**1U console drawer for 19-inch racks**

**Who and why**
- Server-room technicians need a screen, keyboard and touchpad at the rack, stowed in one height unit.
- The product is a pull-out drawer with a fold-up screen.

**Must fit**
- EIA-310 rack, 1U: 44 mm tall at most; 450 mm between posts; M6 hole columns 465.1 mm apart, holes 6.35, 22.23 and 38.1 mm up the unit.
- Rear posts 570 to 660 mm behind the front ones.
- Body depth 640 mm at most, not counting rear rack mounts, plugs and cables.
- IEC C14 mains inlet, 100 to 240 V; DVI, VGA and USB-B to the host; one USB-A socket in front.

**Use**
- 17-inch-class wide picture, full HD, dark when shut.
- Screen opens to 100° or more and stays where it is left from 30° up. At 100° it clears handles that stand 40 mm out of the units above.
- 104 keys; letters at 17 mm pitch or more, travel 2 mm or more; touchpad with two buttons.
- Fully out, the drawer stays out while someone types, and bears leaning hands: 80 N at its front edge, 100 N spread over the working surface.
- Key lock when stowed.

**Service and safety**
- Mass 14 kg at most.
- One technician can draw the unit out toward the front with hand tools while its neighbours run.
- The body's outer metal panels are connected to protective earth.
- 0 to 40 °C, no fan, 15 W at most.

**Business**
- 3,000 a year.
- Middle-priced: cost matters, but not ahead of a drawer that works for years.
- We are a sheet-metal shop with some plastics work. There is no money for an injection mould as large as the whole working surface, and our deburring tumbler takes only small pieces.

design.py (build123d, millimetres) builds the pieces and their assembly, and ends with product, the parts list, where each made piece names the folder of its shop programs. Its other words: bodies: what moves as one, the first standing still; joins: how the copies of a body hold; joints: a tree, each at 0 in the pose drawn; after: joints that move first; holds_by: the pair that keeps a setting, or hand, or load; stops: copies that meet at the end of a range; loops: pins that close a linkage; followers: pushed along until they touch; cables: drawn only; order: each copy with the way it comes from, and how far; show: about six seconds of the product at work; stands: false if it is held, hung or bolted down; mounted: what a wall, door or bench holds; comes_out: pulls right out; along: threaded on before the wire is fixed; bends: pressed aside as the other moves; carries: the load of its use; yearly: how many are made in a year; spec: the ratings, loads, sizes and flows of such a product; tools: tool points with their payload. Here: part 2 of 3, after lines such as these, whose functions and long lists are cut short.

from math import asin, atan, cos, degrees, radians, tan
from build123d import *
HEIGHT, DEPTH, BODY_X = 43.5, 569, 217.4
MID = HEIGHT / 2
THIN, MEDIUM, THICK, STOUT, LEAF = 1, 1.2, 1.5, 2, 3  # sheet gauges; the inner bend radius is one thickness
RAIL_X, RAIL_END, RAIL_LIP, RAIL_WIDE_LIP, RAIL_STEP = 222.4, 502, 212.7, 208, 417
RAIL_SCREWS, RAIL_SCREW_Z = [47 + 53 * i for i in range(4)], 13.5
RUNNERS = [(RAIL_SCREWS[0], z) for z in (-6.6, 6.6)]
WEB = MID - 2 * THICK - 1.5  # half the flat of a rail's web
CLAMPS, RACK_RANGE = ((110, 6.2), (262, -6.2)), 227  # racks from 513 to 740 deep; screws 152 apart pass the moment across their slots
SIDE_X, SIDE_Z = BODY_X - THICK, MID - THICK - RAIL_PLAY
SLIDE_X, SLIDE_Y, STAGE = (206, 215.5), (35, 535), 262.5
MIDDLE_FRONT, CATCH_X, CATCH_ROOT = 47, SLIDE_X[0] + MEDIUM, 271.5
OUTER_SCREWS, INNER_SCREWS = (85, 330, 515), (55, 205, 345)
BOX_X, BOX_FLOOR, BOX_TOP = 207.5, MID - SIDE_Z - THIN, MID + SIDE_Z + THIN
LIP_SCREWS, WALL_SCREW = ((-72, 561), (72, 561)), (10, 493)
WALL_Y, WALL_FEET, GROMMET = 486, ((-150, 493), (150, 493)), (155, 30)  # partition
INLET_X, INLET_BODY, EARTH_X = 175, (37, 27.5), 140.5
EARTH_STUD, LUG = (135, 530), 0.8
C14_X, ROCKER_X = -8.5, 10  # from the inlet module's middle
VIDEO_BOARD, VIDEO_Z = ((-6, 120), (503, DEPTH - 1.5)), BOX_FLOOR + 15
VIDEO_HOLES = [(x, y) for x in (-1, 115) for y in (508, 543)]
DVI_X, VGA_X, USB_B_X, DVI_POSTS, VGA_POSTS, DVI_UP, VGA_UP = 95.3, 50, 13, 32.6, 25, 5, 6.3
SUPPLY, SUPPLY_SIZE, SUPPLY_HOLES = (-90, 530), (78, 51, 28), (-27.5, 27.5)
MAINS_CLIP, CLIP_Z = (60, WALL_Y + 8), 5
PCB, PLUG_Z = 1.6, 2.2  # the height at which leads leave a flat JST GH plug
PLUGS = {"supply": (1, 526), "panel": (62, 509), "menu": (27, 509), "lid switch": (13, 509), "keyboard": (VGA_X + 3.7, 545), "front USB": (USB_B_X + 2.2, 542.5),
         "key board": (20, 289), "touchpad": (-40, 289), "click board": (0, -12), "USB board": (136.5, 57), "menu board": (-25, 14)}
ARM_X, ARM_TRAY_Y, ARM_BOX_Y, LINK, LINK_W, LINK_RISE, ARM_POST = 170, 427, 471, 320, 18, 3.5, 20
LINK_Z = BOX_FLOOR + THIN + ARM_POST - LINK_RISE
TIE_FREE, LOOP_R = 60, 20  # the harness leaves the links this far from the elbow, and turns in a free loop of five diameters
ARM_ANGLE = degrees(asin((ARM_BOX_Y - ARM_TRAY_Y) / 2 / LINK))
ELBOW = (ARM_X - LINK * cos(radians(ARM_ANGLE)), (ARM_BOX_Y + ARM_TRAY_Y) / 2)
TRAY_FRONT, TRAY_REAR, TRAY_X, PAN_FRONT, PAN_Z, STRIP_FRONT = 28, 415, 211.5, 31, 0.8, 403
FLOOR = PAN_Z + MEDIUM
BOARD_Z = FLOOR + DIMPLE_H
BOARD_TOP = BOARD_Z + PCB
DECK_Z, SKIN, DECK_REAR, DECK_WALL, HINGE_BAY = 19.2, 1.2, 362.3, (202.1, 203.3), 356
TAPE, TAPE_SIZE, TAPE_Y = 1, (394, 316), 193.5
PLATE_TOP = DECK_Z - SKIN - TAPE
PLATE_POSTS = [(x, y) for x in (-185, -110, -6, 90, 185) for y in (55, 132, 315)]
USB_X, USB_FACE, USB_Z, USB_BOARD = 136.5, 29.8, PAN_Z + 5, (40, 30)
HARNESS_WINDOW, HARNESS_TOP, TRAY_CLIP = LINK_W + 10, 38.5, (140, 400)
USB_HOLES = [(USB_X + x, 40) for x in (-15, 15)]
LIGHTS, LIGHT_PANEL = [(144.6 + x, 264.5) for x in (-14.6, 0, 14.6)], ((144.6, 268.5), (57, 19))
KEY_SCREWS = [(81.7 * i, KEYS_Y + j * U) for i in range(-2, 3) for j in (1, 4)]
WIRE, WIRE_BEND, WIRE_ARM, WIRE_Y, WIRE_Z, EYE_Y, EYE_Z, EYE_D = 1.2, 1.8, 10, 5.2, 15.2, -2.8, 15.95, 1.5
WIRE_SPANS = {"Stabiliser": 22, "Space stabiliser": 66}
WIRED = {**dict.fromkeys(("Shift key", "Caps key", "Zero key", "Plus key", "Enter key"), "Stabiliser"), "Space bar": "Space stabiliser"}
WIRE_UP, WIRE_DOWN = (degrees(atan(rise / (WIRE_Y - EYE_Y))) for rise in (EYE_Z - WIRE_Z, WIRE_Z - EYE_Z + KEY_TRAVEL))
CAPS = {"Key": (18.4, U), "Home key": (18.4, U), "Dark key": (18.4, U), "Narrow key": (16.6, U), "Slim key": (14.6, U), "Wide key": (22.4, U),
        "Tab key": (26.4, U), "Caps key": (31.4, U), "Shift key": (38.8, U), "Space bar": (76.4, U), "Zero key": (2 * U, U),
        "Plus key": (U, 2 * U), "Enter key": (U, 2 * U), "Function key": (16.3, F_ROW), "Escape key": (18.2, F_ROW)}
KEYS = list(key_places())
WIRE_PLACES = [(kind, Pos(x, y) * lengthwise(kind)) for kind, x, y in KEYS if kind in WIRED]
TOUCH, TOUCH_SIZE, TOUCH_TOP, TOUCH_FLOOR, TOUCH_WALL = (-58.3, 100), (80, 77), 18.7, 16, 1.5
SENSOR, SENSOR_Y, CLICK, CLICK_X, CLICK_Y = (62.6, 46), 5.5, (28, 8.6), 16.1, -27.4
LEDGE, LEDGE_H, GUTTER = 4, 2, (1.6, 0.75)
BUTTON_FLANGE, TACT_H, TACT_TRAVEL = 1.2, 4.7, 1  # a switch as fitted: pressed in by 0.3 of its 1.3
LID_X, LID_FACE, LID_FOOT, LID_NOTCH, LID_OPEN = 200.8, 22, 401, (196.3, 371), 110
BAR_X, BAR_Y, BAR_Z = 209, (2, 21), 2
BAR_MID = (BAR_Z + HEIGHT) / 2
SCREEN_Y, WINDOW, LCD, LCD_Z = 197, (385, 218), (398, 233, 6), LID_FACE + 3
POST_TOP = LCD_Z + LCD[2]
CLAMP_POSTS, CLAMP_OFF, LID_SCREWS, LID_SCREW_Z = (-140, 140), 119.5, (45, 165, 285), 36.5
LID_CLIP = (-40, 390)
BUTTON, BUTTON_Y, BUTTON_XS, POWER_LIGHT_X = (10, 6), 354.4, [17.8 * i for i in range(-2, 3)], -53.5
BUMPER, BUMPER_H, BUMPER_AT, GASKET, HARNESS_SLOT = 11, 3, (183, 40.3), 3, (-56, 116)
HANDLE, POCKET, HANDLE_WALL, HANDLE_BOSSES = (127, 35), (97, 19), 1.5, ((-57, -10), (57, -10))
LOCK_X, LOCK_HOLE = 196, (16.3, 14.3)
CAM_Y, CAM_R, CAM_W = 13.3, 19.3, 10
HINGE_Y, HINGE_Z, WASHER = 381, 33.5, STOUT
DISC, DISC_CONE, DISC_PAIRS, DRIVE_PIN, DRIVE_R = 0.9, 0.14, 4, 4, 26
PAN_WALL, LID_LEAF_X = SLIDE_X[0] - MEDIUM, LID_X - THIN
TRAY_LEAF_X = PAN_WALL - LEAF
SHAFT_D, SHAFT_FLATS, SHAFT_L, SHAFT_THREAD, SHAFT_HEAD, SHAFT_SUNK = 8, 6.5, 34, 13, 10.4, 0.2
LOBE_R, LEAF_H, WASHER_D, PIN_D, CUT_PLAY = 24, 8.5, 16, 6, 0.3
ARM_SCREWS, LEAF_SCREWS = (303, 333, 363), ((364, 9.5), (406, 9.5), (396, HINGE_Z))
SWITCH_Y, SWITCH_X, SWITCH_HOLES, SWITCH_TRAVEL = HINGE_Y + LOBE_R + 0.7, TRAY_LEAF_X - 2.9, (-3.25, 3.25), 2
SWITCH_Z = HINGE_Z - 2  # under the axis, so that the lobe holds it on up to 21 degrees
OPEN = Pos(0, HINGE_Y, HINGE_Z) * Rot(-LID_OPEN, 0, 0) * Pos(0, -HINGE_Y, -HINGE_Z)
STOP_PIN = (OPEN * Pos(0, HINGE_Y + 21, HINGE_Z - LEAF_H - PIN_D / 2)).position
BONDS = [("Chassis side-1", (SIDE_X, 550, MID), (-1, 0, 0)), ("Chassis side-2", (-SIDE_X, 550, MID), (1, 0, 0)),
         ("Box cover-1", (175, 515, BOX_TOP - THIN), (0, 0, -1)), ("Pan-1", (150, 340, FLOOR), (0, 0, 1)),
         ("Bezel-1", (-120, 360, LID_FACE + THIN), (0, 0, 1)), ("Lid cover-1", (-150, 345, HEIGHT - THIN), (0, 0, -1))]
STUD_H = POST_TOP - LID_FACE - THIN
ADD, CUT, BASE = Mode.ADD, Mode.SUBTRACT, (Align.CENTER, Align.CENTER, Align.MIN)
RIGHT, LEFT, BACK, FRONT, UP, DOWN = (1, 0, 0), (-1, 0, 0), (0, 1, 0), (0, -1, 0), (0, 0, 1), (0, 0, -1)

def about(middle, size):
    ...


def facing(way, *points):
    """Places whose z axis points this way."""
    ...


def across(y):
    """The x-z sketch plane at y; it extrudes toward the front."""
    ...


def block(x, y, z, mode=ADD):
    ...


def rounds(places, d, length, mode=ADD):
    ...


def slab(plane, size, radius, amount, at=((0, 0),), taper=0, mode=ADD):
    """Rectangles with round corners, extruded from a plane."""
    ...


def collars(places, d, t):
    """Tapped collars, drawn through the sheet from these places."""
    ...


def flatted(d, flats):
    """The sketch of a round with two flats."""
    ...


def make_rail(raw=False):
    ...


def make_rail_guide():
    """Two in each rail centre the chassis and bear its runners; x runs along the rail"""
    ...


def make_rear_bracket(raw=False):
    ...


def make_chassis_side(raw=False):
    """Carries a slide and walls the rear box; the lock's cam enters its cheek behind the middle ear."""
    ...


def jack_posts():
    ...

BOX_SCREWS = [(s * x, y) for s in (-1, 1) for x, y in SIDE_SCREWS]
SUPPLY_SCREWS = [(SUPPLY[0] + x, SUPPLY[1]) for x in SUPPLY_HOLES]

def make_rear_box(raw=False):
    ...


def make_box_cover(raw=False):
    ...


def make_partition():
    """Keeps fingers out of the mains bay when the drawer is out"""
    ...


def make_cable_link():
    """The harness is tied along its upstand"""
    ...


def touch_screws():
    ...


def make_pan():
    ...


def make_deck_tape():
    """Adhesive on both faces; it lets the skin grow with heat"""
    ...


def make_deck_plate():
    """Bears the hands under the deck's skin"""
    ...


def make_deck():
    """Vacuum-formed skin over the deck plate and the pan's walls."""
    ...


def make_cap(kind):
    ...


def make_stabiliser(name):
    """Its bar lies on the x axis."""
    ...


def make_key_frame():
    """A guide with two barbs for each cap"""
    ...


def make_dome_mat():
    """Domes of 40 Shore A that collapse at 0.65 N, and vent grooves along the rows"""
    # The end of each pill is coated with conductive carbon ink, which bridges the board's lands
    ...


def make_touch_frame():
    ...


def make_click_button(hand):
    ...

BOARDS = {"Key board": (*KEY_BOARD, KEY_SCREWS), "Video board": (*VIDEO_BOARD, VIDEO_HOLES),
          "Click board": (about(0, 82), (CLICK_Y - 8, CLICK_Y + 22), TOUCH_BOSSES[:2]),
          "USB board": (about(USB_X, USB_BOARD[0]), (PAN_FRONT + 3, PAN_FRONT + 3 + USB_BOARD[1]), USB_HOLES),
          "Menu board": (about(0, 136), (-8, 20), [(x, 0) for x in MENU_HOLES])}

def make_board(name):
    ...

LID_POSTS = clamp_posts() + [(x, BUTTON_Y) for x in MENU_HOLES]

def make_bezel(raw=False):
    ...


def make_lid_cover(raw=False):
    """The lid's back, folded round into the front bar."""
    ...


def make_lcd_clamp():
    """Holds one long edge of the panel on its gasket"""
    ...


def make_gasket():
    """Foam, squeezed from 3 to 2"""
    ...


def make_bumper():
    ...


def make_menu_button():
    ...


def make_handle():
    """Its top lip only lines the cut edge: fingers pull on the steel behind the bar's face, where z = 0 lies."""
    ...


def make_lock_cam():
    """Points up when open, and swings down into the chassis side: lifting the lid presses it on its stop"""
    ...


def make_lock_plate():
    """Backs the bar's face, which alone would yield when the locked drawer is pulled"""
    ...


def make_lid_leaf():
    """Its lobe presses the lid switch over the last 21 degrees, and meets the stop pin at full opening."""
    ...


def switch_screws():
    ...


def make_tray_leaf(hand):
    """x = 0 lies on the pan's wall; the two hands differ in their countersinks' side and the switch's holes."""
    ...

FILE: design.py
def make_hinge_shaft():
    """Its flats key it to the tray leaf and the friction washers; countersunk head at z = 0, M8 at the tip."""
    neck = (SHAFT_HEAD - SHAFT_D) / 2
    with BuildPart() as shaft:
        Cylinder(SHAFT_D / 2, SHAFT_L, align=BASE)
        chamfer(shaft.edges().sort_by(Axis.Z)[-1], 0.8)
        block(about(0, SHAFT_D), about(0, SHAFT_FLATS), (0, SHAFT_L), Mode.INTERSECT)
        Cone(SHAFT_HEAD / 2, SHAFT_D / 2, neck, align=BASE)
    return shaft.part


def make_friction_washer():
    with BuildPart() as washer:
        Cylinder(WASHER_D / 2, WASHER, align=BASE)
        with BuildSketch():
            flatted(SHAFT_D + 0.2, SHAFT_FLATS + 0.2)
        extrude(amount=WASHER, mode=CUT)
    return washer.part

def make_friction_plate():
    """A pin in the lid leaf turns it between two keyed washers"""
    with BuildPart() as plate:
        slab(Plane.XY, (DRIVE_R + WASHER_D, WASHER_D), 6, THICK, [(-DRIVE_R / 2, 0)])
        rounds([(0, 0, 0)], SHAFT_D + CUT_PLAY, THICK, CUT)
        rounds([(-DRIVE_R, 0, 0)], DRIVE_PIN + 0.15, THICK, CUT)
    return plate.part


# Bought parts

def stack(*steps, bore=0):
    """A turned part from (diameter, from z, to z) steps."""
    with BuildPart() as part:
        for d, z0, z1 in steps:
            rounds([(0, 0, z0)], d, z1 - z0)
        if bore:
            Cylinder(bore / 2, 100, mode=CUT)
    return part.part


def make_screw(d, length, head_d, head_h, sunk=False, shoulder=0, hexagon=0):
    """z = 0 is the face that bears, or the top of a countersunk head."""
    with BuildPart() as screw:
        rounds([(0, 0, -length)], d, length)
        if sunk:
            with Locations((0, 0, -head_h)):
                Cone(head_d / 2 - head_h, head_d / 2, head_h, align=BASE)
        else:
            rounds([(0, 0, 0)], head_d, head_h)
            fillet(screw.edges().sort_by(Axis.Z)[-1], head_h * 0.6)
        if shoulder:
            rounds([(0, 0, -shoulder)], 5, shoulder)
        top = 0 if sunk else head_h
        with BuildSketch(Plane.XY.offset(top)):
            if hexagon:
                RegularPolygon(hexagon / 2, 6, major_radius=False)
            else:
                Rectangle(0.8 * d, 0.2 * d)
                Rectangle(0.2 * d, 0.8 * d)
        extrude(amount=-0.4 * d, mode=CUT)
    return screw.part


def make_nut(d, flats, height, collar=0):
    with BuildPart() as nut:
        with BuildSketch():
            RegularPolygon(flats / 2, 6, major_radius=False)
        extrude(amount=height)
        if collar:
            rounds([(0, 0, height)], flats - 1, collar)
        rounds([(0, 0, 0)], d, height + collar, CUT)
    return nut.part


def make_disc_spring():
    """As fitted."""
    with BuildPart() as disc:
        with BuildSketch(Plane.XZ):
            Polygon((WASHER_D / 2, 0), (WASHER_D / 2, DISC), (4.1, DISC + DISC_CONE), (4.1, DISC_CONE), align=None)
        revolve(axis=Axis.Z)
    return disc.part


def make_weld_standoff(d=3, outside=5, height=STUD_H):
    with BuildPart() as post:
        rounds([(0, 0, 0)], outside, height)
        rounds([(0, 0, 1.5)], d, height, CUT)
    return post.part


def make_jack_post():
    with BuildPart() as post:
        add(make_nut(2.8, 4.75, 4.8))
        rounds([(0, 0, 0)], 5, 0.8)
        rounds([(0, 0, -5)], 2.84, 5)
    return post.part


def make_slide(member):
    """Outer, middle or inner member; lugs end each stage's travel."""
    (x0, x1), (y0, y1) = SLIDE_X, SLIDE_Y
    lug = y1 - 8 - STAGE

    def bar(a, b, height, y=(y0, y1), mode=ADD):
        block((x0 + a, x0 + b), y, about(0, height), mode)

    def lugs(a, b, y):
        for s in (-1, 1):
            block((x0 + a, x0 + b), (y, y + 4), (s * 5.5, s * 8))

    with BuildPart() as slide:
        if member == "outer":
            bar(1.5, x1 - x0, 2 * WEB)
            bar(2.5, 6.3, 30, mode=CUT)
            bar(1.5, 8.3, 26, mode=CUT)
            bar(3, 8.3, 20, (y1 - 1.2, y1))
            lugs(6.6, 8.3, lug - 4)
            rounds(facing(RIGHT, *[(x1, y, 0) for y in OUTER_SCREWS]), 14, SIDE_X - x1)  # springy tabs take up the side space
            rounds(facing(LEFT, *[(SIDE_X, y, 0) for y in OUTER_SCREWS]), 4.5, 2, CUT)
        elif member == "middle":
            bar(2.6, 6.2, 29.8, (MIDDLE_FRONT, y1 - 1.2))
            bar(3.4, 5.1, 22, (y0, y1 - 2.4), CUT)
            bar(2.6, 5.1, 19, (y0, y1 - 2.4), CUT)
            lugs(6.2, 8, y1 - 8)
            lugs(3.2, 5.1, lug - 4)
        else:
            y = (y0, y1 - 2.4)
            bar(0, 5, 18.8, y)
            bar(3.5, 5, 21.8, y)
            bar(1.2, 5, 16.4, y, CUT)
            lugs(1.2, 4.8, y1 - 8)
            collars(facing(RIGHT, *[(x0, v, 0) for v in INNER_SCREWS]), 4, MEDIUM)
        if member != "outer":
            rounds(facing(LEFT, *[(x1, y, 0) for y in OUTER_SCREWS]), 8.6, 10, CUT)
    return slide.part


def make_slide_release():
    """The slide's lock-out leaf: at full travel it springs out before the middle member's end, and a finger presses it back."""
    tip = (SLIDE_X[0] + 5.1, MIDDLE_FRONT + STAGE - 0.5)
    with BuildPart() as release:
        with BuildSketch():
            Polygon((CATCH_X, CATCH_ROOT), (CATCH_X + 0.7, CATCH_ROOT), tip, (tip[0] - 0.7, tip[1]), align=None)
        extrude(amount=5, both=True)
    return release.part


def make_inlet():
    """IEC 60320 C14 and a rocker's housing in one snap-in module; z = 0 lies on the wall."""
    w, h = INLET_BODY
    with BuildPart() as inlet:
        slab(Plane.XY, (w + 4, h + 3.5), 2.5, 3)
        block(about(0, w), about(0, h), (-19, 0))
        with BuildSketch(Plane.YZ):
            for s in (-1, 1):
                Polygon((s * h / 2, -THIN), (s * (h / 2 + 0.7), -THIN), (s * h / 2, -8), align=None)
        extrude(amount=8, both=True)
        with BuildSketch(Plane.XY.offset(3)) as recess:
            with Locations((C14_X, 0)):
                Rectangle(16.3, 24.25)
            chamfer(recess.vertices().group_by(Axis.X)[0], 4.5)
        extrude(amount=-18, mode=CUT)
        for x, y, length in ((2, -7, 12), (2, 7, 12), (-2, 0, 15)):
            block(about(C14_X + x, 4), about(y, 2), (-15, length - 15))
            block(about(ROCKER_X if y else C14_X + x, 4.8), about(y, 0.8), (-27, -19))
        slab(Plane.XY.offset(3), (15, 21), 1, 1, [(ROCKER_X, 0)])
        block(about(ROCKER_X, 10.4), about(0, 15), (-3, 4), CUT)
        rounds(facing(RIGHT, (ROCKER_X - 6.5, 0, 1)), 2.1, 13, CUT)
    return inlet.part


ROCKER_THROW = 20


def make_rocker():
    with BuildPart() as rocker:
        with BuildSketch(Plane.YZ):
            heel = 4 / cos(radians(ROCKER_THROW / 2)) - 5 * tan(radians(ROCKER_THROW / 2))
            Polygon((-5, -heel), (5, -heel), (6.3, 0), (5.8, 4.6), (0, 3.8), (-5.8, 4.6), (-6.3, 0), align=None)
        extrude(amount=5, both=True)
        rounds(facing(RIGHT, (-6.4, 0, 0)), 2, 12.8)
    return rocker.part


def make_supply():
    w, d, h = SUPPLY_SIZE
    with BuildPart() as supply:
        block(about(0, w), about(0, d), (0, h))
        block((w / 2, w / 2 + 12), about(0, 40), (3, 17))
        rounds([(x, 0, 0) for x in SUPPLY_HOLES], 3, 6, CUT)
    return supply.part


def make_video_socket(shell, posts, up, rows, columns, pitch):
    """A right-angle D socket; z = 0 is the flange's face, y = 0 the board's top."""
    with BuildPart() as socket:
        block(about(0, posts + 4.4), (0, 2 * up), (-9, 0))
        with BuildSketch() as outline:
            with Locations((0, up)):
                Trapezoid(shell, 8, 82, rotation=180)
            fillet(outline.vertices(), 1.8)
        extrude(amount=6)
        with Locations((0, up, 6)):
            with GridLocations(pitch, 1.95, columns, rows):
                Box(1.1, 1.1, 6, mode=CUT)
        rounds([(x, up, -6) for x in about(0, posts)], 2.84, 6, CUT)
    return socket.part


def make_usb_socket(size, mouth, tongue, rise):
    """z = 0 is the mouth, y = 0 the board's top."""
    w, h, d = size
    with BuildPart() as socket:
        block(about(0, w), (0, h), (-d, 0))
        block(about(0, mouth[0]), about(h / 2, mouth[1]), (-9, 0), CUT)
        block(about(0, tongue[0]), about(h / 2 + rise, tongue[1]), (-9, -0.5))
    return socket.part


def make_sensor():
    with BuildPart() as sensor:
        slab(Plane.XY, [v - 0.4 for v in SENSOR], 0.5, TOUCH_WALL - 0.2)
        slab(Plane.XY, [v - 2 * LEDGE - 2 for v in SENSOR], 0.5, -1.2)
    return sensor.part


def make_lcd():
    with BuildPart() as lcd:
        Box(*LCD, align=BASE)
    return lcd.part


def make_tact_switch():
    with BuildPart() as switch:
        Box(6, 6, 3.5, align=BASE)
        rounds([(0, 0, 2 - TACT_TRAVEL)], 3.6, 3, CUT)
    return switch.part


def make_led(height):
    """On its spacer."""
    with BuildPart() as led:
        rounds([(0, 0, 0)], 3, height)
        fillet(led.edges().sort_by(Axis.Z)[-1], 1.3)
        rounds([(0, 0, 0)], 4, height - 4.2)
    return led.part


def make_lid_switch():
    with BuildPart() as switch:
        block((-5.8, 0), (0, 6.5), about(0, 12.8))
        rounds(facing(BACK, (SWITCH_X - TRAY_LEAF_X, 0, 0)), 2.1, 1.5 + SWITCH_TRAVEL, CUT)
        rounds(facing(LEFT, *[(0, 4, z) for z in SWITCH_HOLES]), 2.2, 6, CUT)
    return switch.part


def make_switch_plunger():
    """The shut lid presses it 1.4 deep, 0.7 past its switching point and 0.6 short of its end."""
    with BuildPart() as plunger:
        rounds([(0, 0, -1.5)], 2, 1.6 + SWITCH_TRAVEL)
        fillet(plunger.edges().sort_by(Axis.Z)[-1], 0.9)
    return plunger.part


def make_cable_clip():
    """Self-adhesive; cables run along x."""
    with BuildPart() as clip:
        Box(10, 11, 10, align=BASE)
        rounds(facing(RIGHT, (-5, 0, CLIP_Z)), 7, 10, CUT)
    return clip.part


def make_edge_guard():
    """Lines a cut edge at z = 0; the sheet lies toward -z."""
    with BuildPart() as guard:
        block(about(0, MEDIUM + 2), about(0, 17), (-3, 1))
        block(about(0, MEDIUM + 0.1), about(0, 17), (-3, 0), CUT)
    return guard.part


def sector(r0, r1, z, start, angle, mode=ADD):
    with BuildSketch(Plane.XZ.rotated((0, 0, start))) as section:
        with Locations(((r0 + r1) / 2, sum(z) / 2)):
            Rectangle(r1 - r0, z[1] - z[0])
    revolve(section.sketch, Axis.Z, angle, mode=mode)


LOCK_TAIL = BAR_Y[0] - CAM_Y  # the lock's z = 0 lies on the bar's face


def make_lock_barrel():
    with BuildPart() as barrel:
        with BuildSketch(Plane.XY.rotated((0, 0, 90))):
            flatted(16, 14)
        extrude(amount=LOCK_TAIL + 0.2)
        with Locations((0, 0, 0)):
            Cone(10.5, 9, 2.5, align=BASE)
        Cylinder(5, 40, mode=CUT)
        rounds([(0, 0, 1)], 13.2, 2, CUT)
        sector(4, 6.2, (-4, -2), 0, 120, CUT)
    return barrel.part

def make_ring_nut():
    """A tubular key turns it by its slots, close to the bar's end wall."""
    with BuildPart() as nut:
        add(stack((21, 0, 3), bore=16))
        with PolarLocations(10.5, 4, 45):
            Box(2.4, 2.5, 3, align=BASE, mode=CUT)
    return nut.part


def make_lock_plug():
    with BuildPart() as plug:
        add(stack((9.9, LOCK_TAIL, 1.05), (13, 1.05, 3.5)))
        slab(Plane.XY.offset(LOCK_TAIL), (7, 7), 0.6, 0.1 - STOUT)
        sector(4, 6.1, (-3.95, -2.05), 90, 30)
        block(about(0, 1.8), about(0, 10), (1.5, 3.5), CUT)
        rounds([(0, 0, LOCK_TAIL - STOUT)], 4, 7.5, CUT)
    return plug.part


if __name__ == "__main__":
    def on(points, z, way=UP):
        return facing(way, *[(*p, z) for p in points])

    def put(part, places):
        return [place * part for place in places]

    def keys(kind):
        return put(make_cap(kind), [Pos(x, y) for k, x, y in KEYS if k == kind])

    def wires(name):
        return put(make_stabiliser(name), [place * Pos(0, WIRE_Y, WIRE_Z) * Rot(-WIRE_UP, 0, 0) for kind, place in WIRE_PLACES if WIRED[kind] == name])

    def both(way, points):
        """Places on the right side, then their mirror images."""
        return [place for s in (1, -1) for place in facing((s * way[0], 0, 0), *[(s * x, y, z) for x, y, z in points])]

    def in_lid(places):
        return [OPEN * place for place in places]

    def on_shaft(*depths):
        return both(LEFT, [(PAN_WALL - d, HINGE_Y, HINGE_Z) for d in depths])

    def on_wall(x, y, z):
        """Looking out of the rear wall, y up."""
        return Location(Plane((x, y, z), x_dir=LEFT, z_dir=BACK))

    sides = [Pos(0, 0, MID), Pos(0, 0, MID) * Rot(0, 180, 0)]
    flat, short, wafer = make_screw(3, 5, 4.9, 0.7, sunk=True), make_screw(3, 4, 4.9, 0.7, sunk=True), make_screw(4, 4, 8, 1)
    pan3, tapping = make_screw(3, 5, 5.6, 2.4), make_screw(2.9, 9.5, 5.5, 2.4)
    tact, plunger, clinch = make_tact_switch(), stack((3.5, 2, TACT_H)), stack((5.4, -0.9, 0), (7.9, 0, 2), bore=4)
    pivots = [(ARM_X, ARM_TRAY_Y, LINK_Z), (*ELBOW, LINK_Z + LINK_RISE), (ARM_X, ARM_BOX_Y, LINK_Z + LINK_RISE)]
    clicks = [(TOUCH[0] + x, TOUCH[1] + CLICK_Y) for x in (-CLICK_X, CLICK_X)]
    buttons = [(x, BUTTON_Y) for x in BUTTON_XS]
    switches = on(clicks, BOARD_TOP) + in_lid(on(buttons, POST_TOP, DOWN))
    bar = OPEN * Location(across(BAR_Y[0])) * Pos(0, BAR_MID)
    lock = bar * Pos(LOCK_X, 0)
    inlet = Location(Plane((INLET_X, DEPTH, MID), x_dir=RIGHT, z_dir=BACK))
    video_top, plate, pair = VIDEO_Z + PCB, 2 * LEAF + 2 * WASHER, 2 * DISC + DISC_CONE
    springs = about(plate + THICK + WASHER + DISC_PAIRS * pair / 2, DISC_PAIRS * pair)
    discs = [shaft * Pos(0, 0, (i + i % 2) * pair) * Rot(180 * i, 0, 0) * Pos(0, 0, z) for shaft in on_shaft(springs[0]) for i in range(DISC_PAIRS) for z in (0, DISC)[::(-1) ** i]]
    guides = [Plane((RAIL_X - THICK - LEAF, 0, 0), x_dir=BACK, z_dir=RIGHT), Plane((RAIL_X - THICK, 0, 0), x_dir=BACK, z_dir=LEFT)]
    bonds = [(OPEN if panel in ("Bezel-1", "Lid cover-1") else Pos()) * facing(way, foot)[0] for panel, foot, way in BONDS]
    earth, lug = Pos(*EARTH_STUD, BOX_FLOOR + THIN), stack((8, 0, LUG), bore=4.3)

    assembly = Compound(children=[
        *put(make_rail(), sides),  # Rail
        *put(make_rear_bracket(), sides),  # Rear bracket
        *put(make_chassis_side(), sides),  # Chassis side
        *put(stack((7.1, 0, 4), bore=4), both(RIGHT, [(SIDE_X, y, MID + z) for y, z in RUNNERS])),  # Rail standoff
        *put(make_rail_guide(), [side * Location(plane) for side in sides for plane in guides]),  # Rail guide
        *put(make_screw(3, 4, 5.7, 1.65, hexagon=2), both(RIGHT, [(RAIL_X, y, MID + s * RAIL_SCREW_Z) for s in (1, -1) for y in RAIL_SCREWS])),  # Rail screw
        *put(wafer, [side * facing(RIGHT, (RAIL_X, *p))[0] for side in sides for p in CLAMPS]),  # Clamp screw
        *put(make_slide("outer"), sides),  # Slide outer
        *put(make_slide("middle"), sides),  # Slide middle
        *put(make_slide("inner"), sides),  # Slide inner
        *put(make_slide_release(), sides),  # Slide release
        *put(wafer, both(LEFT, [(SLIDE_X[1] - MEDIUM, y, MID) for y in OUTER_SCREWS])),  # Slide screw
        *put(wafer, both(LEFT, [(SLIDE_X[0] - MEDIUM, y, MID) for y in INNER_SCREWS])),  # Tray screw
        make_rear_box(),  # Rear box-1
        make_partition(),  # Partition-1
        make_box_cover(),  # Box cover-1
        *put(short, on((*BOX_SCREWS, *WALL_FEET, *SUPPLY_SCREWS), BOX_FLOOR, DOWN)),  # Floor screw
        *put(short, on((*BOX_SCREWS, *LIP_SCREWS, WALL_SCREW), BOX_TOP)),  # Cover screw
        facing(BACK, (GROMMET[0], WALL_Y, GROMMET[1]))[0] * stack((19, -1.5, 0), (15.9, 0, THIN), (17, THIN, 3.5), bore=13.5),  # Grommet-1
        inlet * make_inlet(),  # Mains inlet-1
        inlet * Pos(ROCKER_X, 0, 1) * Rot(ROCKER_THROW / 2, 0, 0) * make_rocker(),  # Rocker-1
        on_wall(EARTH_X, DEPTH + LUG, MID) * make_screw(4, 8, 8, 3.1),  # Earth screw-1
        facing(FRONT, (EARTH_X, DEPTH - THIN, MID))[0] * clinch,  # Earth screw nut-1
        Pos(*EARTH_STUD, BOX_FLOOR) * stack((4, 0, 12)),  # Earth stud-1
        *put(lug, [on_wall(EARTH_X, DEPTH, MID), earth]),  # Toothed washer
        *put(lug, [earth * Pos(0, 0, z) for z in (LUG, 2 * LUG + 3.2, 3 * LUG + 3.2)]),  # Earth lug
        *put(make_nut(4, 7, 3.2), [earth * Pos(0, 0, z) for z in (2 * LUG, 4 * LUG + 3.2)]),  # Earth nut
        *put(make_weld_standoff(), bonds),  # Bond stud
        *put(stack((6.5, STUD_H, STUD_H + LUG), bore=3.2), bonds),  # Bond lug
        *put(pan3, [place * Pos(0, 0, STUD_H + LUG) for place in bonds]),  # Bond screw
        Pos(*SUPPLY, BOX_FLOOR + THIN) * make_supply(),  # Power supply-1
        *put(stack((4.2, 0, 15), bore=3), on(VIDEO_HOLES, BOX_FLOOR)),  # Video standoff
        Pos(0, 0, VIDEO_Z) * make_board("Video board"),  # Video board-1
        on_wall(DVI_X, DEPTH - THIN, video_top) * make_video_socket(24, DVI_POSTS, DVI_UP, 3, 10, 1.9),  # DVI socket-1
        on_wall(VGA_X, DEPTH - THIN, video_top) * make_video_socket(16.4, VGA_POSTS, VGA_UP, 3, 5, 2.3),  # VGA socket-1
        on_wall(USB_B_X, DEPTH + 0.5, video_top) * make_usb_socket((12, 11, 16.5), (8.5, 7.8), (5.6, 3.2), 0),  # USB-B socket-1
        *put(make_jack_post(), facing(BACK, *jack_posts())),  # Jack post
        *put(pan3, on(VIDEO_HOLES, video_top) + on(USB_HOLES, USB_Z + PCB)),  # Board screw
        Pos(ARM_X, ARM_BOX_Y, BOX_FLOOR + THIN) * make_weld_standoff(4, 7.1, ARM_POST),  # Arm post-1
        Pos(*ELBOW, LINK_Z) * Rot(0, 0, 180 - ARM_ANGLE) * Pos(-LINK / 2, 0) * make_cable_link(),  # Cable link-1
        Pos(*pivots[1]) * Rot(0, 0, ARM_ANGLE) * Pos(LINK / 2, 0) * make_cable_link(),  # Cable link-2
        *put(clinch, [Pos(x, y, z - 2) for x, y, z in pivots[:2]]),  # Pivot nut
        *put(make_screw(4, 5.7, 9, 2, shoulder=THICK + 0.2), [Pos(x, y, z + THICK + 0.2) for x, y, z in pivots]),  # Pivot screw
        make_pan(),  # Pan-1
        make_deck_plate(),  # Deck plate-1
        *put(stack((4.2, 0, 15), bore=3), on(PLATE_POSTS, PLATE_TOP, DOWN)),  # Deck standoff
        *put(flat, on(PLATE_POSTS, PAN_Z, DOWN)),  # Pan screw
        Pos(0, TAPE_Y, PLATE_TOP) * make_deck_tape(),  # Deck tape-1
        make_deck(),  # Deck-1
        Pos(0, 0, BOARD_Z) * make_board("Key board"),  # Key board-1
        *put(make_led(DECK_Z - 0.5 - BOARD_TOP), on(LIGHTS, BOARD_TOP)),  # Lock light
        Pos(0, 0, BOARD_TOP) * make_dome_mat(),  # Dome mat-1
        make_key_frame(),  # Key frame-1
        *put(tapping, on(KEY_SCREWS + touch_screws(), BOARD_Z - MEDIUM, DOWN)),  # Tapping screw
        *wires("Stabiliser"),  # Stabiliser
        *wires("Space stabiliser"),  # Space stabiliser
        *keys("Key"),  # Key
        *keys("Home key"),  # Home key
        *keys("Dark key"),  # Dark key
        *keys("Narrow key"),  # Narrow key
        *keys("Slim key"),  # Slim key
        *keys("Wide key"),  # Wide key
        *keys("Tab key"),  # Tab key
        *keys("Caps key"),  # Caps key
        *keys("Shift key"),  # Shift key
        *keys("Space bar"),  # Space bar
        *keys("Zero key"),  # Zero key
        *keys("Plus key"),  # Plus key
        *keys("Enter key"),  # Enter key
        *keys("Function key"),  # Function key
        *keys("Escape key"),  # Escape key
        Pos(*TOUCH) * make_touch_frame(),  # Touchpad frame-1
        Pos(TOUCH[0], TOUCH[1] + SENSOR_Y, TOUCH_FLOOR - TOUCH_WALL) * make_sensor(),  # Touchpad-1
        Pos(*clicks[0], TOUCH_FLOOR - TOUCH_WALL) * make_click_button(-1),  # Left button-1
        Pos(*clicks[1], TOUCH_FLOOR - TOUCH_WALL) * make_click_button(1),  # Right button-1
        Pos(*TOUCH, BOARD_Z) * make_board("Click board"),  # Click board-1
        *put(tact, switches),  # Tact switch
        *put(plunger, switches),  # Tact plunger
        *put(stack((4.2, 0, 5), bore=3), on(USB_HOLES, PAN_Z)),  # USB standoff
        Pos(0, 0, USB_Z) * make_board("USB board"),  # USB board-1
        Location(across(USB_FACE)) * Pos(USB_X, USB_Z + PCB) * make_usb_socket((14.5, 7, 14), (12.5, 5.1), (11.1, 1.8), 1),  # USB-A socket-1
        OPEN * make_bezel(),  # Bezel-1
        OPEN * make_lid_cover(),  # Lid cover-1
        *put(short, in_lid(both(RIGHT, [(LID_X, y, LID_SCREW_Z) for y in LID_SCREWS]))),  # Lid screw
        *put(make_weld_standoff(), in_lid(on(LID_POSTS, LID_FACE + THIN))),  # Lid standoff
        OPEN * Pos(0, SCREEN_Y, LID_FACE + THIN) * make_gasket(),  # Gasket-1
        OPEN * Pos(0, SCREEN_Y, LCD_Z) * make_lcd(),  # LCD module-1
        *put(make_lcd_clamp(), in_lid(Pos(0, SCREEN_Y, POST_TOP) * Rot(0, 0, a) * Pos(0, CLAMP_OFF) for a in (180, 0))),  # LCD clamp
        *put(pan3, in_lid(on(LID_POSTS[:4], POST_TOP + THIN) + on(LID_POSTS[4:], POST_TOP + PCB))),  # Panel screw
        OPEN * Pos(0, BUTTON_Y, POST_TOP + PCB) * Rot(180, 0, 0) * make_board("Menu board"),  # Menu board-1
        *put(make_menu_button(), in_lid(on(buttons, LID_FACE + THIN, DOWN))),  # Menu button
        OPEN * on([(POWER_LIGHT_X, BUTTON_Y)], POST_TOP, DOWN)[0] * make_led(POST_TOP - LID_FACE + 1),  # Power light-1
        *put(make_bumper(), in_lid(on([(s * BUMPER_AT[0], BUMPER_AT[1]) for s in (1, -1)], LID_FACE, DOWN))),  # Bumper
        bar * make_handle(),  # Handle-1
        *put(make_screw(2.9, 9.5, 4.9, 0.7, sunk=True), in_lid(facing(BACK, *[(x, BAR_Y[1], BAR_MID + z) for x, z in HANDLE_BOSSES]))),  # Handle screw
        lock * make_lock_barrel(),  # Lock barrel-1
        lock * make_lock_plug(),  # Lock plug-1
        lock * Pos(0, 0, -THIN - STOUT) * make_lock_plate(),  # Lock plate-1
        lock * Pos(0, 0, -THIN - STOUT - 3) * make_ring_nut(),  # Lock nut-1
        lock * Pos(0, 0, LOCK_TAIL - STOUT) * make_lock_cam(),  # Lock cam-1
        lock * Pos(0, 0, LOCK_TAIL - STOUT) * Rot(180, 0, 0) * make_screw(4, 6, 10, 2),  # Cam screw-1
        *put(make_lid_leaf(), in_lid([Pos(LID_LEAF_X - LEAF, 0), Pos(-LID_LEAF_X, 0)])),  # Lid leaf
        *put(short, in_lid(both(RIGHT, [(LID_X, y, LID_SCREW_Z) for y in ARM_SCREWS]))),  # Lid leaf screw
        Pos(PAN_WALL, 0) * make_tray_leaf(1),  # Right tray leaf-1
        Pos(-PAN_WALL, 0) * make_tray_leaf(-1),  # Left tray leaf-1
        *put(flat, both(RIGHT, [(SLIDE_X[0], *p) for p in LEAF_SCREWS])),  # Tray leaf screw
        *put(stack((PIN_D, 0, 2 * LEAF + WASHER)), both(LEFT, [(PAN_WALL, STOP_PIN.Y, STOP_PIN.Z)])),  # Stop pin
        *put(make_hinge_shaft(), on_shaft(SHAFT_SUNK)),  # Hinge shaft
        *put(make_friction_washer(), on_shaft(LEAF, plate - WASHER, plate + THICK, springs[1])),  # Friction washer
        *put(make_friction_plate(), in_lid(on_shaft(plate))),  # Friction plate
        *put(stack((DRIVE_PIN, 0, 8)), in_lid(both(LEFT, [(LID_LEAF_X, HINGE_Y - DRIVE_R, HINGE_Z)]))),  # Drive pin
        *put(make_disc_spring(), discs),  # Disc spring
        *put(make_nut(8, 13, 6.8, 2.4), on_shaft(springs[1] + WASHER)),  # Hinge nut
        Pos(TRAY_LEAF_X, SWITCH_Y, SWITCH_Z) * make_lid_switch(),  # Lid switch-1
        facing(FRONT, (SWITCH_X, SWITCH_Y, SWITCH_Z))[0] * make_switch_plunger(),  # Switch plunger-1
        *put(make_screw(2, 8, 4, 1.6), facing(LEFT, *[(TRAY_LEAF_X - 5.8, *p) for p in switch_screws()])),  # Switch screw
        *put(make_cable_clip(), [Pos(*MAINS_CLIP, BOX_FLOOR + 2 * THIN), Pos(*TRAY_CLIP, FLOOR), OPEN * Pos(*LID_CLIP, LID_FACE + THIN)]),  # Cable clip
        *put(make_edge_guard(), [facing((s, 0, 0), (ARM_X - s * HARNESS_WINDOW / 2, TRAY_REAR - MEDIUM / 2, HARNESS_TOP - 9))[0] for s in (1, -1)]),  # Edge guard
    ])


def names(piece, first, last=0):
    """Copies 1 to first, or first to last."""
    return [f"{piece}-{i}" for i in (range(first, last + 1) if last else range(1, first + 1))]


def copies(counts):
    return [c for piece, n in counts.items() for c in names(piece, n)]


def bond(*numbers):
    return [f"Bond {piece}-{i}" for i in numbers for piece in ("stud", "lug", "screw")]

def made(name, material, finish, folder=None, **more):
    return {name: {"folder": folder or name.lower().replace(" ", "_"), "material": material, "finish": finish, **more}}


def bought(name, finish="zinc steel", *threads, **more):
    listed = [{"male": male, "d": d, "pitch": pitch, "from": a, "to": b} for male, d, pitch, a, b in threads]
    return {"bought": name, "finish": finish, **({"threads": listed} if listed else {}), **more}


def male(d, pitch, z0, z1):
    return True, d, pitch, [0, 0, z0], [0, 0, z1]


def step(way, travel, *copies, **more):
    return {"put": [c for some in copies for c in ([some] if isinstance(some, str) else some)], "from": list(way), "travel": travel, **more}


def opened(*point):
    return tuple((OPEN * Pos(*point)).position)


def lid_way(way):
    return tuple(Vector(way).rotate(Axis.X, -LID_OPEN))


PAINT, BLACK, LIGHT_KEY, DARK_KEY = "#2a2b2e paint", "#2e2f32 plastic", "#8b8b8d plastic", "#5f6061 plastic"
SHORT_SCREW, FLAT_SCREW = (bought(f"undercut countersunk screw M3x{length}, thread lock", "blackened steel", male(3, 0.5, -0.7, -length)) for length in (4, 5))
WAFER_SCREW = bought("wafer head screw M4x4, thread lock", "zinc steel", male(4, 0.7, 0, -4))
BARE_SCREW = bought("undercut countersunk screw M3x4, serrated under the head", "blackened steel", male(3, 0.5, -0.7, -4))
SLIDE = "three-member ball slide 500 x 35 x 9.5, 525 travel, 35 kg a pair, lock-out of both stages, hold-in detent 10 N"
INLET, LOCK = "IEC C14 inlet with rocker switch, snap-in, 250 V 10 A", "quarter-turn key cam lock 16 mm"
TACT, MICRO = "long-travel tact switch 6 x 6 x 5, 1.3 travel, 2 N", "sealed microswitch 12.8 x 6.5 x 5.8, 2 travel, moulded leads from its end, 30 V 0.1 A"
STUD = bought("tapped weld stud M3x8", "steel", (False, 3, 0.5, [0, 0, STUD_H], [0, 0, 1.5]), material="mild steel S235")
SHARED_MOULD = {"Dark key": "key", "Enter key": "plus_key"}
KEY_COPIES = [f"{kind}-{[k for k, *_ in KEYS[:i + 1]].count(kind)}" for i, (kind, *_) in enumerate(KEYS)]
TYPED = {"Key-12": "letter key", "Space bar-1": "space bar", "Tab key-1": "return key", "Shift key-1": "shift key"}
KEY_JOINTS = {TYPED[copy]: (copy, x, y) for copy, (_, x, y) in zip(KEY_COPIES, KEYS) if copy in TYPED}
WIRE_COPIES = {f"{kind}-1": f"{WIRED[kind]}-{[WIRED[k] for k, _ in WIRE_PLACES[:i + 1]].count(WIRED[kind])}" for i, (kind, _) in enumerate(WIRE_PLACES)}
WIRE_JOINTS = {f"{name} wire": (WIRE_COPIES[copy], copy, x, y) for name, (copy, x, y) in KEY_JOINTS.items() if copy in WIRE_COPIES}
OTHER_WIRES = [w for copy, w in WIRE_COPIES.items() if copy not in TYPED]
OTHER_KEYS = [copy for copy in KEY_COPIES if copy not in TYPED]
PUSH = {"left click": ("Left button-1", "drawer", (TOUCH[0] - CLICK_X, TOUCH[1] + CLICK_Y, TOUCH_FLOOR), DOWN),
        "right click": ("Right button-1", "drawer", (TOUCH[0] + CLICK_X, TOUCH[1] + CLICK_Y, TOUCH_FLOOR), DOWN),
        **{name: (f"Menu button-{i}", "lid", opened(x, BUTTON_Y, LID_FACE), lid_way(UP))
           for i, (name, x) in enumerate(zip(("power", "up", "down", "menu", "exit"), BUTTON_XS), 1)}}
HINGES = ((1, "Right", 1), (2, "Left", -1))
INSIDE, OUTSIDE, BAR_FACE, BAR_REAR = (lid_way(w) for w in (UP, DOWN, FRONT, BACK))


def wire(d, colour, *through):
    return {"d": d, "finish": f"{colour} rubber", "through": [list(p) for p in through]}


def mains(colour, start, terminal):
    """From the inlet through the clip on the partition to the supply's terminal block."""
    y, z = MAINS_CLIP[1] + 2 * (terminal - 1), BOX_FLOOR + 2 * THIN + CLIP_Z + terminal % 2 * 2
    return wire(2, colour, ("frame", start, FRONT), *[("frame", (x, y, z), LEFT) for x in (130, MAINS_CLIP[0], -5)], supply_terminal(terminal, LEFT))


def supply_terminal(i, way):
    return "frame", (SUPPLY[0] + SUPPLY_SIZE[0] / 2 + 12, SUPPLY[1] + 7.6 * (i - 2), 12), way


def earth_lug(i, way):
    return "frame", (EARTH_STUD[0] + (3.5 if i == 1 else -3.5), EARTH_STUD[1], BOX_FLOOR + THIN + (i + 0.5) * LUG + 3.2 * (i > 1)), way


def bond_lug(i, body, way):
    """The end of a lead on a panel's lug."""
    _, foot, out = BONDS[i - 1]
    point = Vector(foot) + Vector(out) * (STUD_H + LUG / 2) + Vector(0, -2.8, 0)
    return (body, opened(*point), lid_way(way)) if body == "lid" else (body, tuple(point), way)


def harness(d, start, lane, *end, colour="black"):
    """From the rear box through the grommet and along the cable arm into the tray, all in one braided sleeve."""
    (ex, ey), slope, side, z = ELBOW, tan(radians(ARM_ANGLE)), 4.5 + 3 * (lane % 2), LINK_Z + 8 + 2.8 * (lane // 2)
    px, py = PLUGS.get(start, EARTH_STUD)
    start = [("frame", (px, py, VIDEO_Z + PCB), UP), ("frame", (px + 15, py, GROMMET[1] + lane - 2), RIGHT)] if start in PLUGS else [start]
    run = [(ex + along, along * slope + side) for along in (LINK - TIE_FREE, TIE_FREE)] + [(ex + LOOP_R + 8, LOOP_R)]
    return wire(d, colour, *start, ("frame", (GROMMET[0] - 20, WALL_Y + 20, GROMMET[1]), RIGHT),
                ("frame", (GROMMET[0] + (lane % 2 - 0.5) * 4, WALL_Y, GROMMET[1] + 2.8 * (lane // 2 - 1.5)), FRONT),
                *[("box link", (x, ey + y, z), LEFT) for x, y in run], ("tray link", (ex + 8, ey, z), FRONT),
                *[("tray link", (x, ey - y, z), RIGHT) for x, y in run[::-1]], ("drawer", (ARM_X, TRAY_REAR - 1, z), FRONT), *end)


def into_lid(side, *end):
    """It runs 170 along the hinge between two clips, clear of the slot's edges, so that the lid twists it and bends it little."""
    z, (x, y) = LID_FACE + THIN + CLIP_Z, LID_CLIP
    return (*[("drawer", (v, TRAY_CLIP[1] + side, FLOOR + CLIP_Z), LEFT) for v in about(TRAY_CLIP[0], -12)],
            ("lid", opened(x + 75, LID_FOOT + 4 + side, z), lid_way((-1, -0.15, 0))), *[("lid", opened(v, y + side, z), LEFT) for v in about(x, -12)],
            ("lid", opened(x - 45 - side, y - 30, z), BAR_FACE), *end)


def touchpad_leads(side):
    """One half of the flat leads: from the key board, round its edge and under it, and from the click board."""
    (kx, ky), x, under = PLUGS["touchpad"], -45 + side, TOUCH_FLOOR - TOUCH_WALL - 1.2
    return [wire(1.2, "grey", *[("drawer", *p) for p in path]) for path in (
        [((kx + side, ky, BOARD_TOP + PLUG_Z), BACK), ((x, 298, 6), DOWN), ((x, 295, 3.5), FRONT), ((x, 146, 3.5), FRONT), ((x, 120, under), UP)],
        [((TOUCH[0] + side, TOUCH[1] + PLUGS["click board"][1], BOARD_TOP + PLUG_Z), BACK), ((TOUCH[0] + side, 103, under), UP)])]


def slide_stage(base, body, x, *members):
    return {"type": "slide", "on": base, "moves": body, "at": [x, SLIDE_Y[0], MID], "axis": FRONT, "range": [0, STAGE], "holds_by": list(members)}


def bond_steps(i, way):
    return [step(way, 15, copy) for copy in bond(i)]


def hinge_steps(i, hand, s):
    inner, washers = (-s, 0, 0), names("Friction washer", 4 * i - 3, 4 * i)
    return {"group": f"{hand} hinge", "steps": [
        {"group": f"{hand} lid leaf", "steps": [{"put": [f"Lid leaf-{i}"]}, step(inner, 10, f"Drive pin-{i}")]},
        {"put": [f"{hand} tray leaf-1"]}, step((s, 0, 0), 40, f"Stop pin-{i}", f"Hinge shaft-{i}"),
        *[step(inner, 35, c) for c in (washers[0], f"@{hand} lid leaf", washers[1], f"Friction plate-{i}", washers[2],
                                       *names("Disc spring", 8 * i - 7, 8 * i), washers[3], f"Hinge nut-{i}")]]}


product = {
    "name": "1U rackmount LCD console drawer",
    "yearly": 3000,
    "pieces": {
        **{k: v for name in ("Rail", "Rear bracket", "Chassis side", "Rear box", "Box cover", "Pan", "Bezel", "Lid cover")
           for k, v in made(name, "steel DC01", PAINT).items()},
        **{k: v for name in ("Partition", "Cable link", "Deck plate", "LCD clamp", "Lock plate", "Rail guide") for k, v in made(name, "steel DC01", "zinc steel").items()},
        **{k: v for hand in ("Right", "Left") for k, v in made(f"{hand} tray leaf", "structural steel S355", "nickel").items()},
        **made("Lid leaf", "case-hardening steel 16MnCr5", "nickel"),
        **made("Hinge shaft", "alloy steel 42CrMo4", "zinc steel"),
        **{k: v for name in ("Friction washer", "Friction plate", "Lock cam") for k, v in made(name, "spring steel", "blackened steel").items()},
        **{k: v for name in WIRE_SPANS for k, v in made(name, "stainless steel 304", "stainless steel").items()},
        **made("Deck", "ABS V0", "#3a3b3d plastic"),
        **{k: v for kind in CAPS for k, v in made(kind, "ABS", LIGHT_KEY if kind in ("Key", "Home key", "Narrow key", "Slim key", "Space bar", "Zero key", "Plus key") else DARK_KEY, SHARED_MOULD.get(kind)).items()},
        **made("Key frame", "acetal (POM)", "black plastic"),
        **made("Dome mat", "silicone", "grey rubber"),
        **{k: v for name in ("Touchpad frame", "Left button", "Right button") for k, v in made(name, "ABS", "#45474a plastic").items()},
        **made("Menu button", "ABS", BLACK), **made("Handle", "ABS", BLACK),
        **made("Gasket", "foam", "black foam"), **made("Deck tape", "foam", "black foam"), **made("Bumper", "rubber EPDM", "#35363a rubber"),
        **{k: v for name in BOARDS for k, v in made(name, "FR4", "green plastic").items()},
        "Slide outer": bought(SLIDE, material="steel"), "Slide middle": bought(SLIDE, material="steel"), "Slide release": bought(SLIDE, material="spring steel"),
        "Slide inner": bought(SLIDE, "zinc steel", *[(False, 4, 0.7, [SLIDE_X[0], y, 0], [SLIDE_X[0] + 2.5, y, 0]) for y in INNER_SCREWS], material="steel"),
        "Mains inlet": bought(INLET, "black plastic", material="PA6-GF30 V0"), "Rocker": bought(INLET, "#c0281e plastic", material="PC V0"),
        "Power supply": bought("enclosed supply with fuse, 100-240 V to 12 V 25 W", "aluminium", *[(False, 3, 0.5, [x, 0, 0], [x, 0, 6]) for x in SUPPLY_HOLES], grams=200),
        "LCD module": bought("LCD module 17.3 inch 1920 x 1080 with LED backlight and driver, 12 V 7 W", "#0b0f18 plastic", grams=570),
        "Touchpad": bought("capacitive touchpad module, PS/2, 5 V", "#4a4d50 plastic", grams=12),
        "DVI socket": bought("DVI socket, right angle", "nickel", *[(False, 2.84, 0.635, [x, DVI_UP, 0], [x, DVI_UP, -6]) for x in about(0, DVI_POSTS)], grams=12),
        "VGA socket": bought("D-sub 15 HD socket, right angle", "nickel", *[(False, 2.84, 0.635, [x, VGA_UP, 0], [x, VGA_UP, -6]) for x in about(0, VGA_POSTS)], grams=9),
        "USB-B socket": bought("USB type B socket, right angle", "nickel", grams=4), "USB-A socket": bought("USB type A socket, right angle", "nickel", grams=2),
        "Jack post": bought("jack post 4-40", "nickel", male(2.84, 0.635, 0, -5)),
        "Tact switch": bought(TACT, "black plastic", grams=0.3), "Tact plunger": bought(TACT, "black plastic", grams=0.1),
        "Lid switch": bought(MICRO, "black plastic", grams=0.5), "Switch plunger": bought(MICRO, "white plastic", material="acetal (POM)"),
        "Lock light": bought("LED 3 mm green on spacer", "#9fb5a0 plastic", grams=0.2), "Power light": bought("LED 3 mm green on spacer, short", "clear", grams=0.2),
        "Lock barrel": bought(LOCK, "black paint", male(16, 1, 0, LOCK_TAIL + 0.2), material="zinc"),
        "Lock plug": bought(LOCK, "black paint", (False, 4, 0.7, [0, 0, LOCK_TAIL - STOUT + 0.1], [0, 0, LOCK_TAIL + 5.5]), material="zinc"),
        "Lock nut": bought("slotted ring nut M16x1, 21 across", "zinc steel", (False, 16, 1, [0, 0, 0], [0, 0, 3])),
        "Cam screw": bought("washer head screw M4x6, thread lock", "zinc steel", male(4, 0.7, 0, -6)),
        "Grommet": bought("snap-in cable grommet 16", "black rubber", material="rubber"),
        "Cable clip": bought("self-adhesive cable clip 7", "black plastic", material="PA6 V0"),
        "Edge guard": bought("self-adhesive edge guard for 1.2 sheet, 17 long", "black plastic", material="PA6 V0"),
        "Earth screw": bought("ISO7045 M4x8"), "Earth screw nut": bought("CLINCH M4"), "Toothed washer": bought("toothed washer DIN 6798 A 4.3"),
        "Earth stud": bought("STUD M4x12"), "Earth nut": bought("ISO4032 M4"), "Earth lug": bought("toothed earth ring terminal M4", "tin", material="brass"),
        "Bond stud": STUD, "Bond lug": bought("toothed earth ring terminal M3", "tin", material="brass"), "Bond screw": bought("ISO7045 M3x5"),
        "Arm post": bought("tapped weld stud M4x20", "steel", (False, 4, 0.7, [0, 0, ARM_POST], [0, 0, 1.5]), material="mild steel S235"),
        "Rail standoff": bought("STANDOFF M4x4"), "Video standoff": bought("STANDOFF M3x15"),
        "Deck standoff": bought("STANDOFF M3x15"), "USB standoff": bought("STANDOFF M3x5"), "Pivot nut": bought("CLINCH M4"),
        "Lid standoff": STUD, "Drive pin": bought("ISO2338 4x8", "steel"),
        "Stop pin": bought("ISO2338 6x8", "steel", material="mild steel S235"),
        "Disc spring": bought("disc spring DIN 2093 A16 (16 x 8.2 x 0.9), pressed to 800 N", "blackened steel", material="spring steel"),
        "Hinge nut": bought("ISO7040 M8"), "Switch screw": bought("ISO7045 M2x8"), "Rail screw": bought("ISO7380 M3x4", "blackened steel"),
        "Pivot screw": bought("shoulder screw M4x4, shoulder 5 x 1.7, thread lock", "zinc steel", male(4, 0.7, -1.7, -5.7)),
        "Board screw": bought("ISO7045 M3x5"), "Panel screw": bought("ISO7045 M3x5"),
        "Tapping screw": bought("TAPPING 2.9x9.5"), "Handle screw": bought("undercut countersunk tapping screw 2.9x9.5", "blackened steel", male(2.9, -1.3, -0.7, -9.5)),
        **dict.fromkeys(("Floor screw", "Cover screw", "Lid screw"), BARE_SCREW), "Lid leaf screw": SHORT_SCREW,
        **dict.fromkeys(("Pan screw", "Tray leaf screw"), FLAT_SCREW),
        **dict.fromkeys(("Clamp screw", "Slide screw", "Tray screw"), WAFER_SCREW),
    },
    "bodies": {
        "rails": copies({"Rail": 2, "Rail guide": 4, "Rail screw": 16}),
        "frame": ["Rear box-1", "Partition-1", "Box cover-1", "Grommet-1", "Mains inlet-1", "Earth screw-1", "Earth screw nut-1", "Earth stud-1", "Power supply-1", "Video board-1",
                  "DVI socket-1", "VGA socket-1", "USB-B socket-1", "Arm post-1", "Pivot screw-3", "Cable clip-1", *bond(1, 2, 3),
                  *copies({"Chassis side": 2, "Rail standoff": 4, "Slide outer": 2, "Slide screw": 6, "Floor screw": 10, "Cover screw": 9, "Toothed washer": 2, "Earth lug": 3,
                           "Earth nut": 2, "Video standoff": 4, "Jack post": 4, "Board screw": 4})],
        **{f"{hand.lower()} bracket": [f"Rear bracket-{i}", *names("Clamp screw", 2 * i - 1, 2 * i)] for i, hand, _ in HINGES},
        **{f"{hand.lower()} release": [f"Slide release-{i}"] for i, hand, _ in HINGES},
        "right middle": ["Slide middle-1"], "left middle": ["Slide middle-2"],
        "drawer": ["Pan-1", "Deck plate-1", "Deck tape-1", "Deck-1", "Key board-1", "Dome mat-1", "Key frame-1", "Touchpad frame-1", "Touchpad-1", "Click board-1",
                   "USB board-1", "USB-A socket-1", "Right tray leaf-1", "Left tray leaf-1", "Lid switch-1", "Pivot nut-1", "Pivot screw-1", "Cable clip-2", *names("Board screw", 5, 6), *OTHER_KEYS, *OTHER_WIRES, *bond(4),
                   *copies({"Slide inner": 2, "Tray screw": 6, "Deck standoff": 15, "Pan screw": 15, "Lock light": 3, "Tapping screw": 14, "Tact switch": 2, "Tray leaf screw": 6, "Edge guard": 2,
                            "USB standoff": 2, "Stop pin": 2, "Hinge shaft": 2, "Friction washer": 8, "Disc spring": 16, "Hinge nut": 2, "Switch screw": 2})],
        "lid": ["Bezel-1", "Lid cover-1", "Gasket-1", "LCD module-1", "Menu board-1", "Power light-1", "Handle-1", "Lock barrel-1", "Lock nut-1",
                "Lock plate-1", "Cable clip-3", *names("Tact switch", 3, 7), *bond(5, 6),
                *copies({"Lid screw": 6, "Lid standoff": 7, "LCD clamp": 2, "Panel screw": 7, "Bumper": 2, "Handle screw": 2, "Lid leaf": 2, "Lid leaf screw": 6, "Friction plate": 2, "Drive pin": 2})],
        "lock": ["Lock plug-1", "Lock cam-1", "Cam screw-1"], "rocker": ["Rocker-1"], "lid switch": ["Switch plunger-1"],
        "box link": ["Cable link-2"], "tray link": ["Cable link-1", "Pivot nut-2", "Pivot screw-2"],
        **{name: [push[0]] for name, push in PUSH.items()}, **{f"{name} switch": [f"Tact plunger-{i}"] for i, name in enumerate(PUSH, 1)},
        **{name: [copy] for name, (copy, *_) in (KEY_JOINTS | WIRE_JOINTS).items()},
    },
    "joins": [
        *[[c, host, "press"] for host, some in {
            "Chassis side-1": names("Rail standoff", 2), "Chassis side-2": names("Rail standoff", 3, 4), "Rear box-1": ["Earth stud-1", "Earth screw nut-1", *names("Video standoff", 4)],
            "Pan-1": ["Pivot nut-1", *names("USB standoff", 2)], "Cable link-1": ["Pivot nut-2"], "Deck plate-1": names("Deck standoff", 15)}.items() for c in some],
        *[[c, host, "solder"] for host, some in {
            "Video board-1": ["DVI socket-1", "VGA socket-1", "USB-B socket-1"], "USB board-1": ["USB-A socket-1"], "Key board-1": names("Lock light", 3),
            "Click board-1": names("Tact switch", 2), "Menu board-1": ["Power light-1", *names("Tact switch", 3, 7)]}.items() for c in some],
        *[[c, "Bezel-1", "weld"] for c in names("Lid standoff", 7)],  # capacitor discharge: no mark on the face
        *[[f"Bond stud-{i}", panel, "weld"] for i, (panel, *_) in enumerate(BONDS, 1)], ["Arm post-1", "Rear box-1", "weld"],
        *[[f"Stop pin-{i}", f"{hand} tray leaf-1", "weld"] for i, hand, _ in HINGES], *[[f"Drive pin-{i}", f"Lid leaf-{i}", "press"] for i in (1, 2)],
        *[[c, "Bezel-1", "glue"] for c in ("Gasket-1", "Cable clip-3", *names("Bumper", 2))],  # self-adhesive, like those below
        *[[c, "Pan-1", "glue"] for c in ("Cable clip-2", *names("Edge guard", 2))], ["Cable clip-1", "Partition-1", "glue"],
        ["Deck tape-1", "Deck plate-1", "glue"], ["Deck-1", "Deck tape-1", "glue"], ["Touchpad-1", "Touchpad frame-1", "glue"],
        ["Mains inlet-1", "Rear box-1", "snap"], ["Grommet-1", "Partition-1", "snap"], *[[c, "Key frame-1", "snap"] for c in KEY_COPIES],
        *[[w, "Key frame-1", "snap"] for w in WIRE_COPIES.values()],
    ],
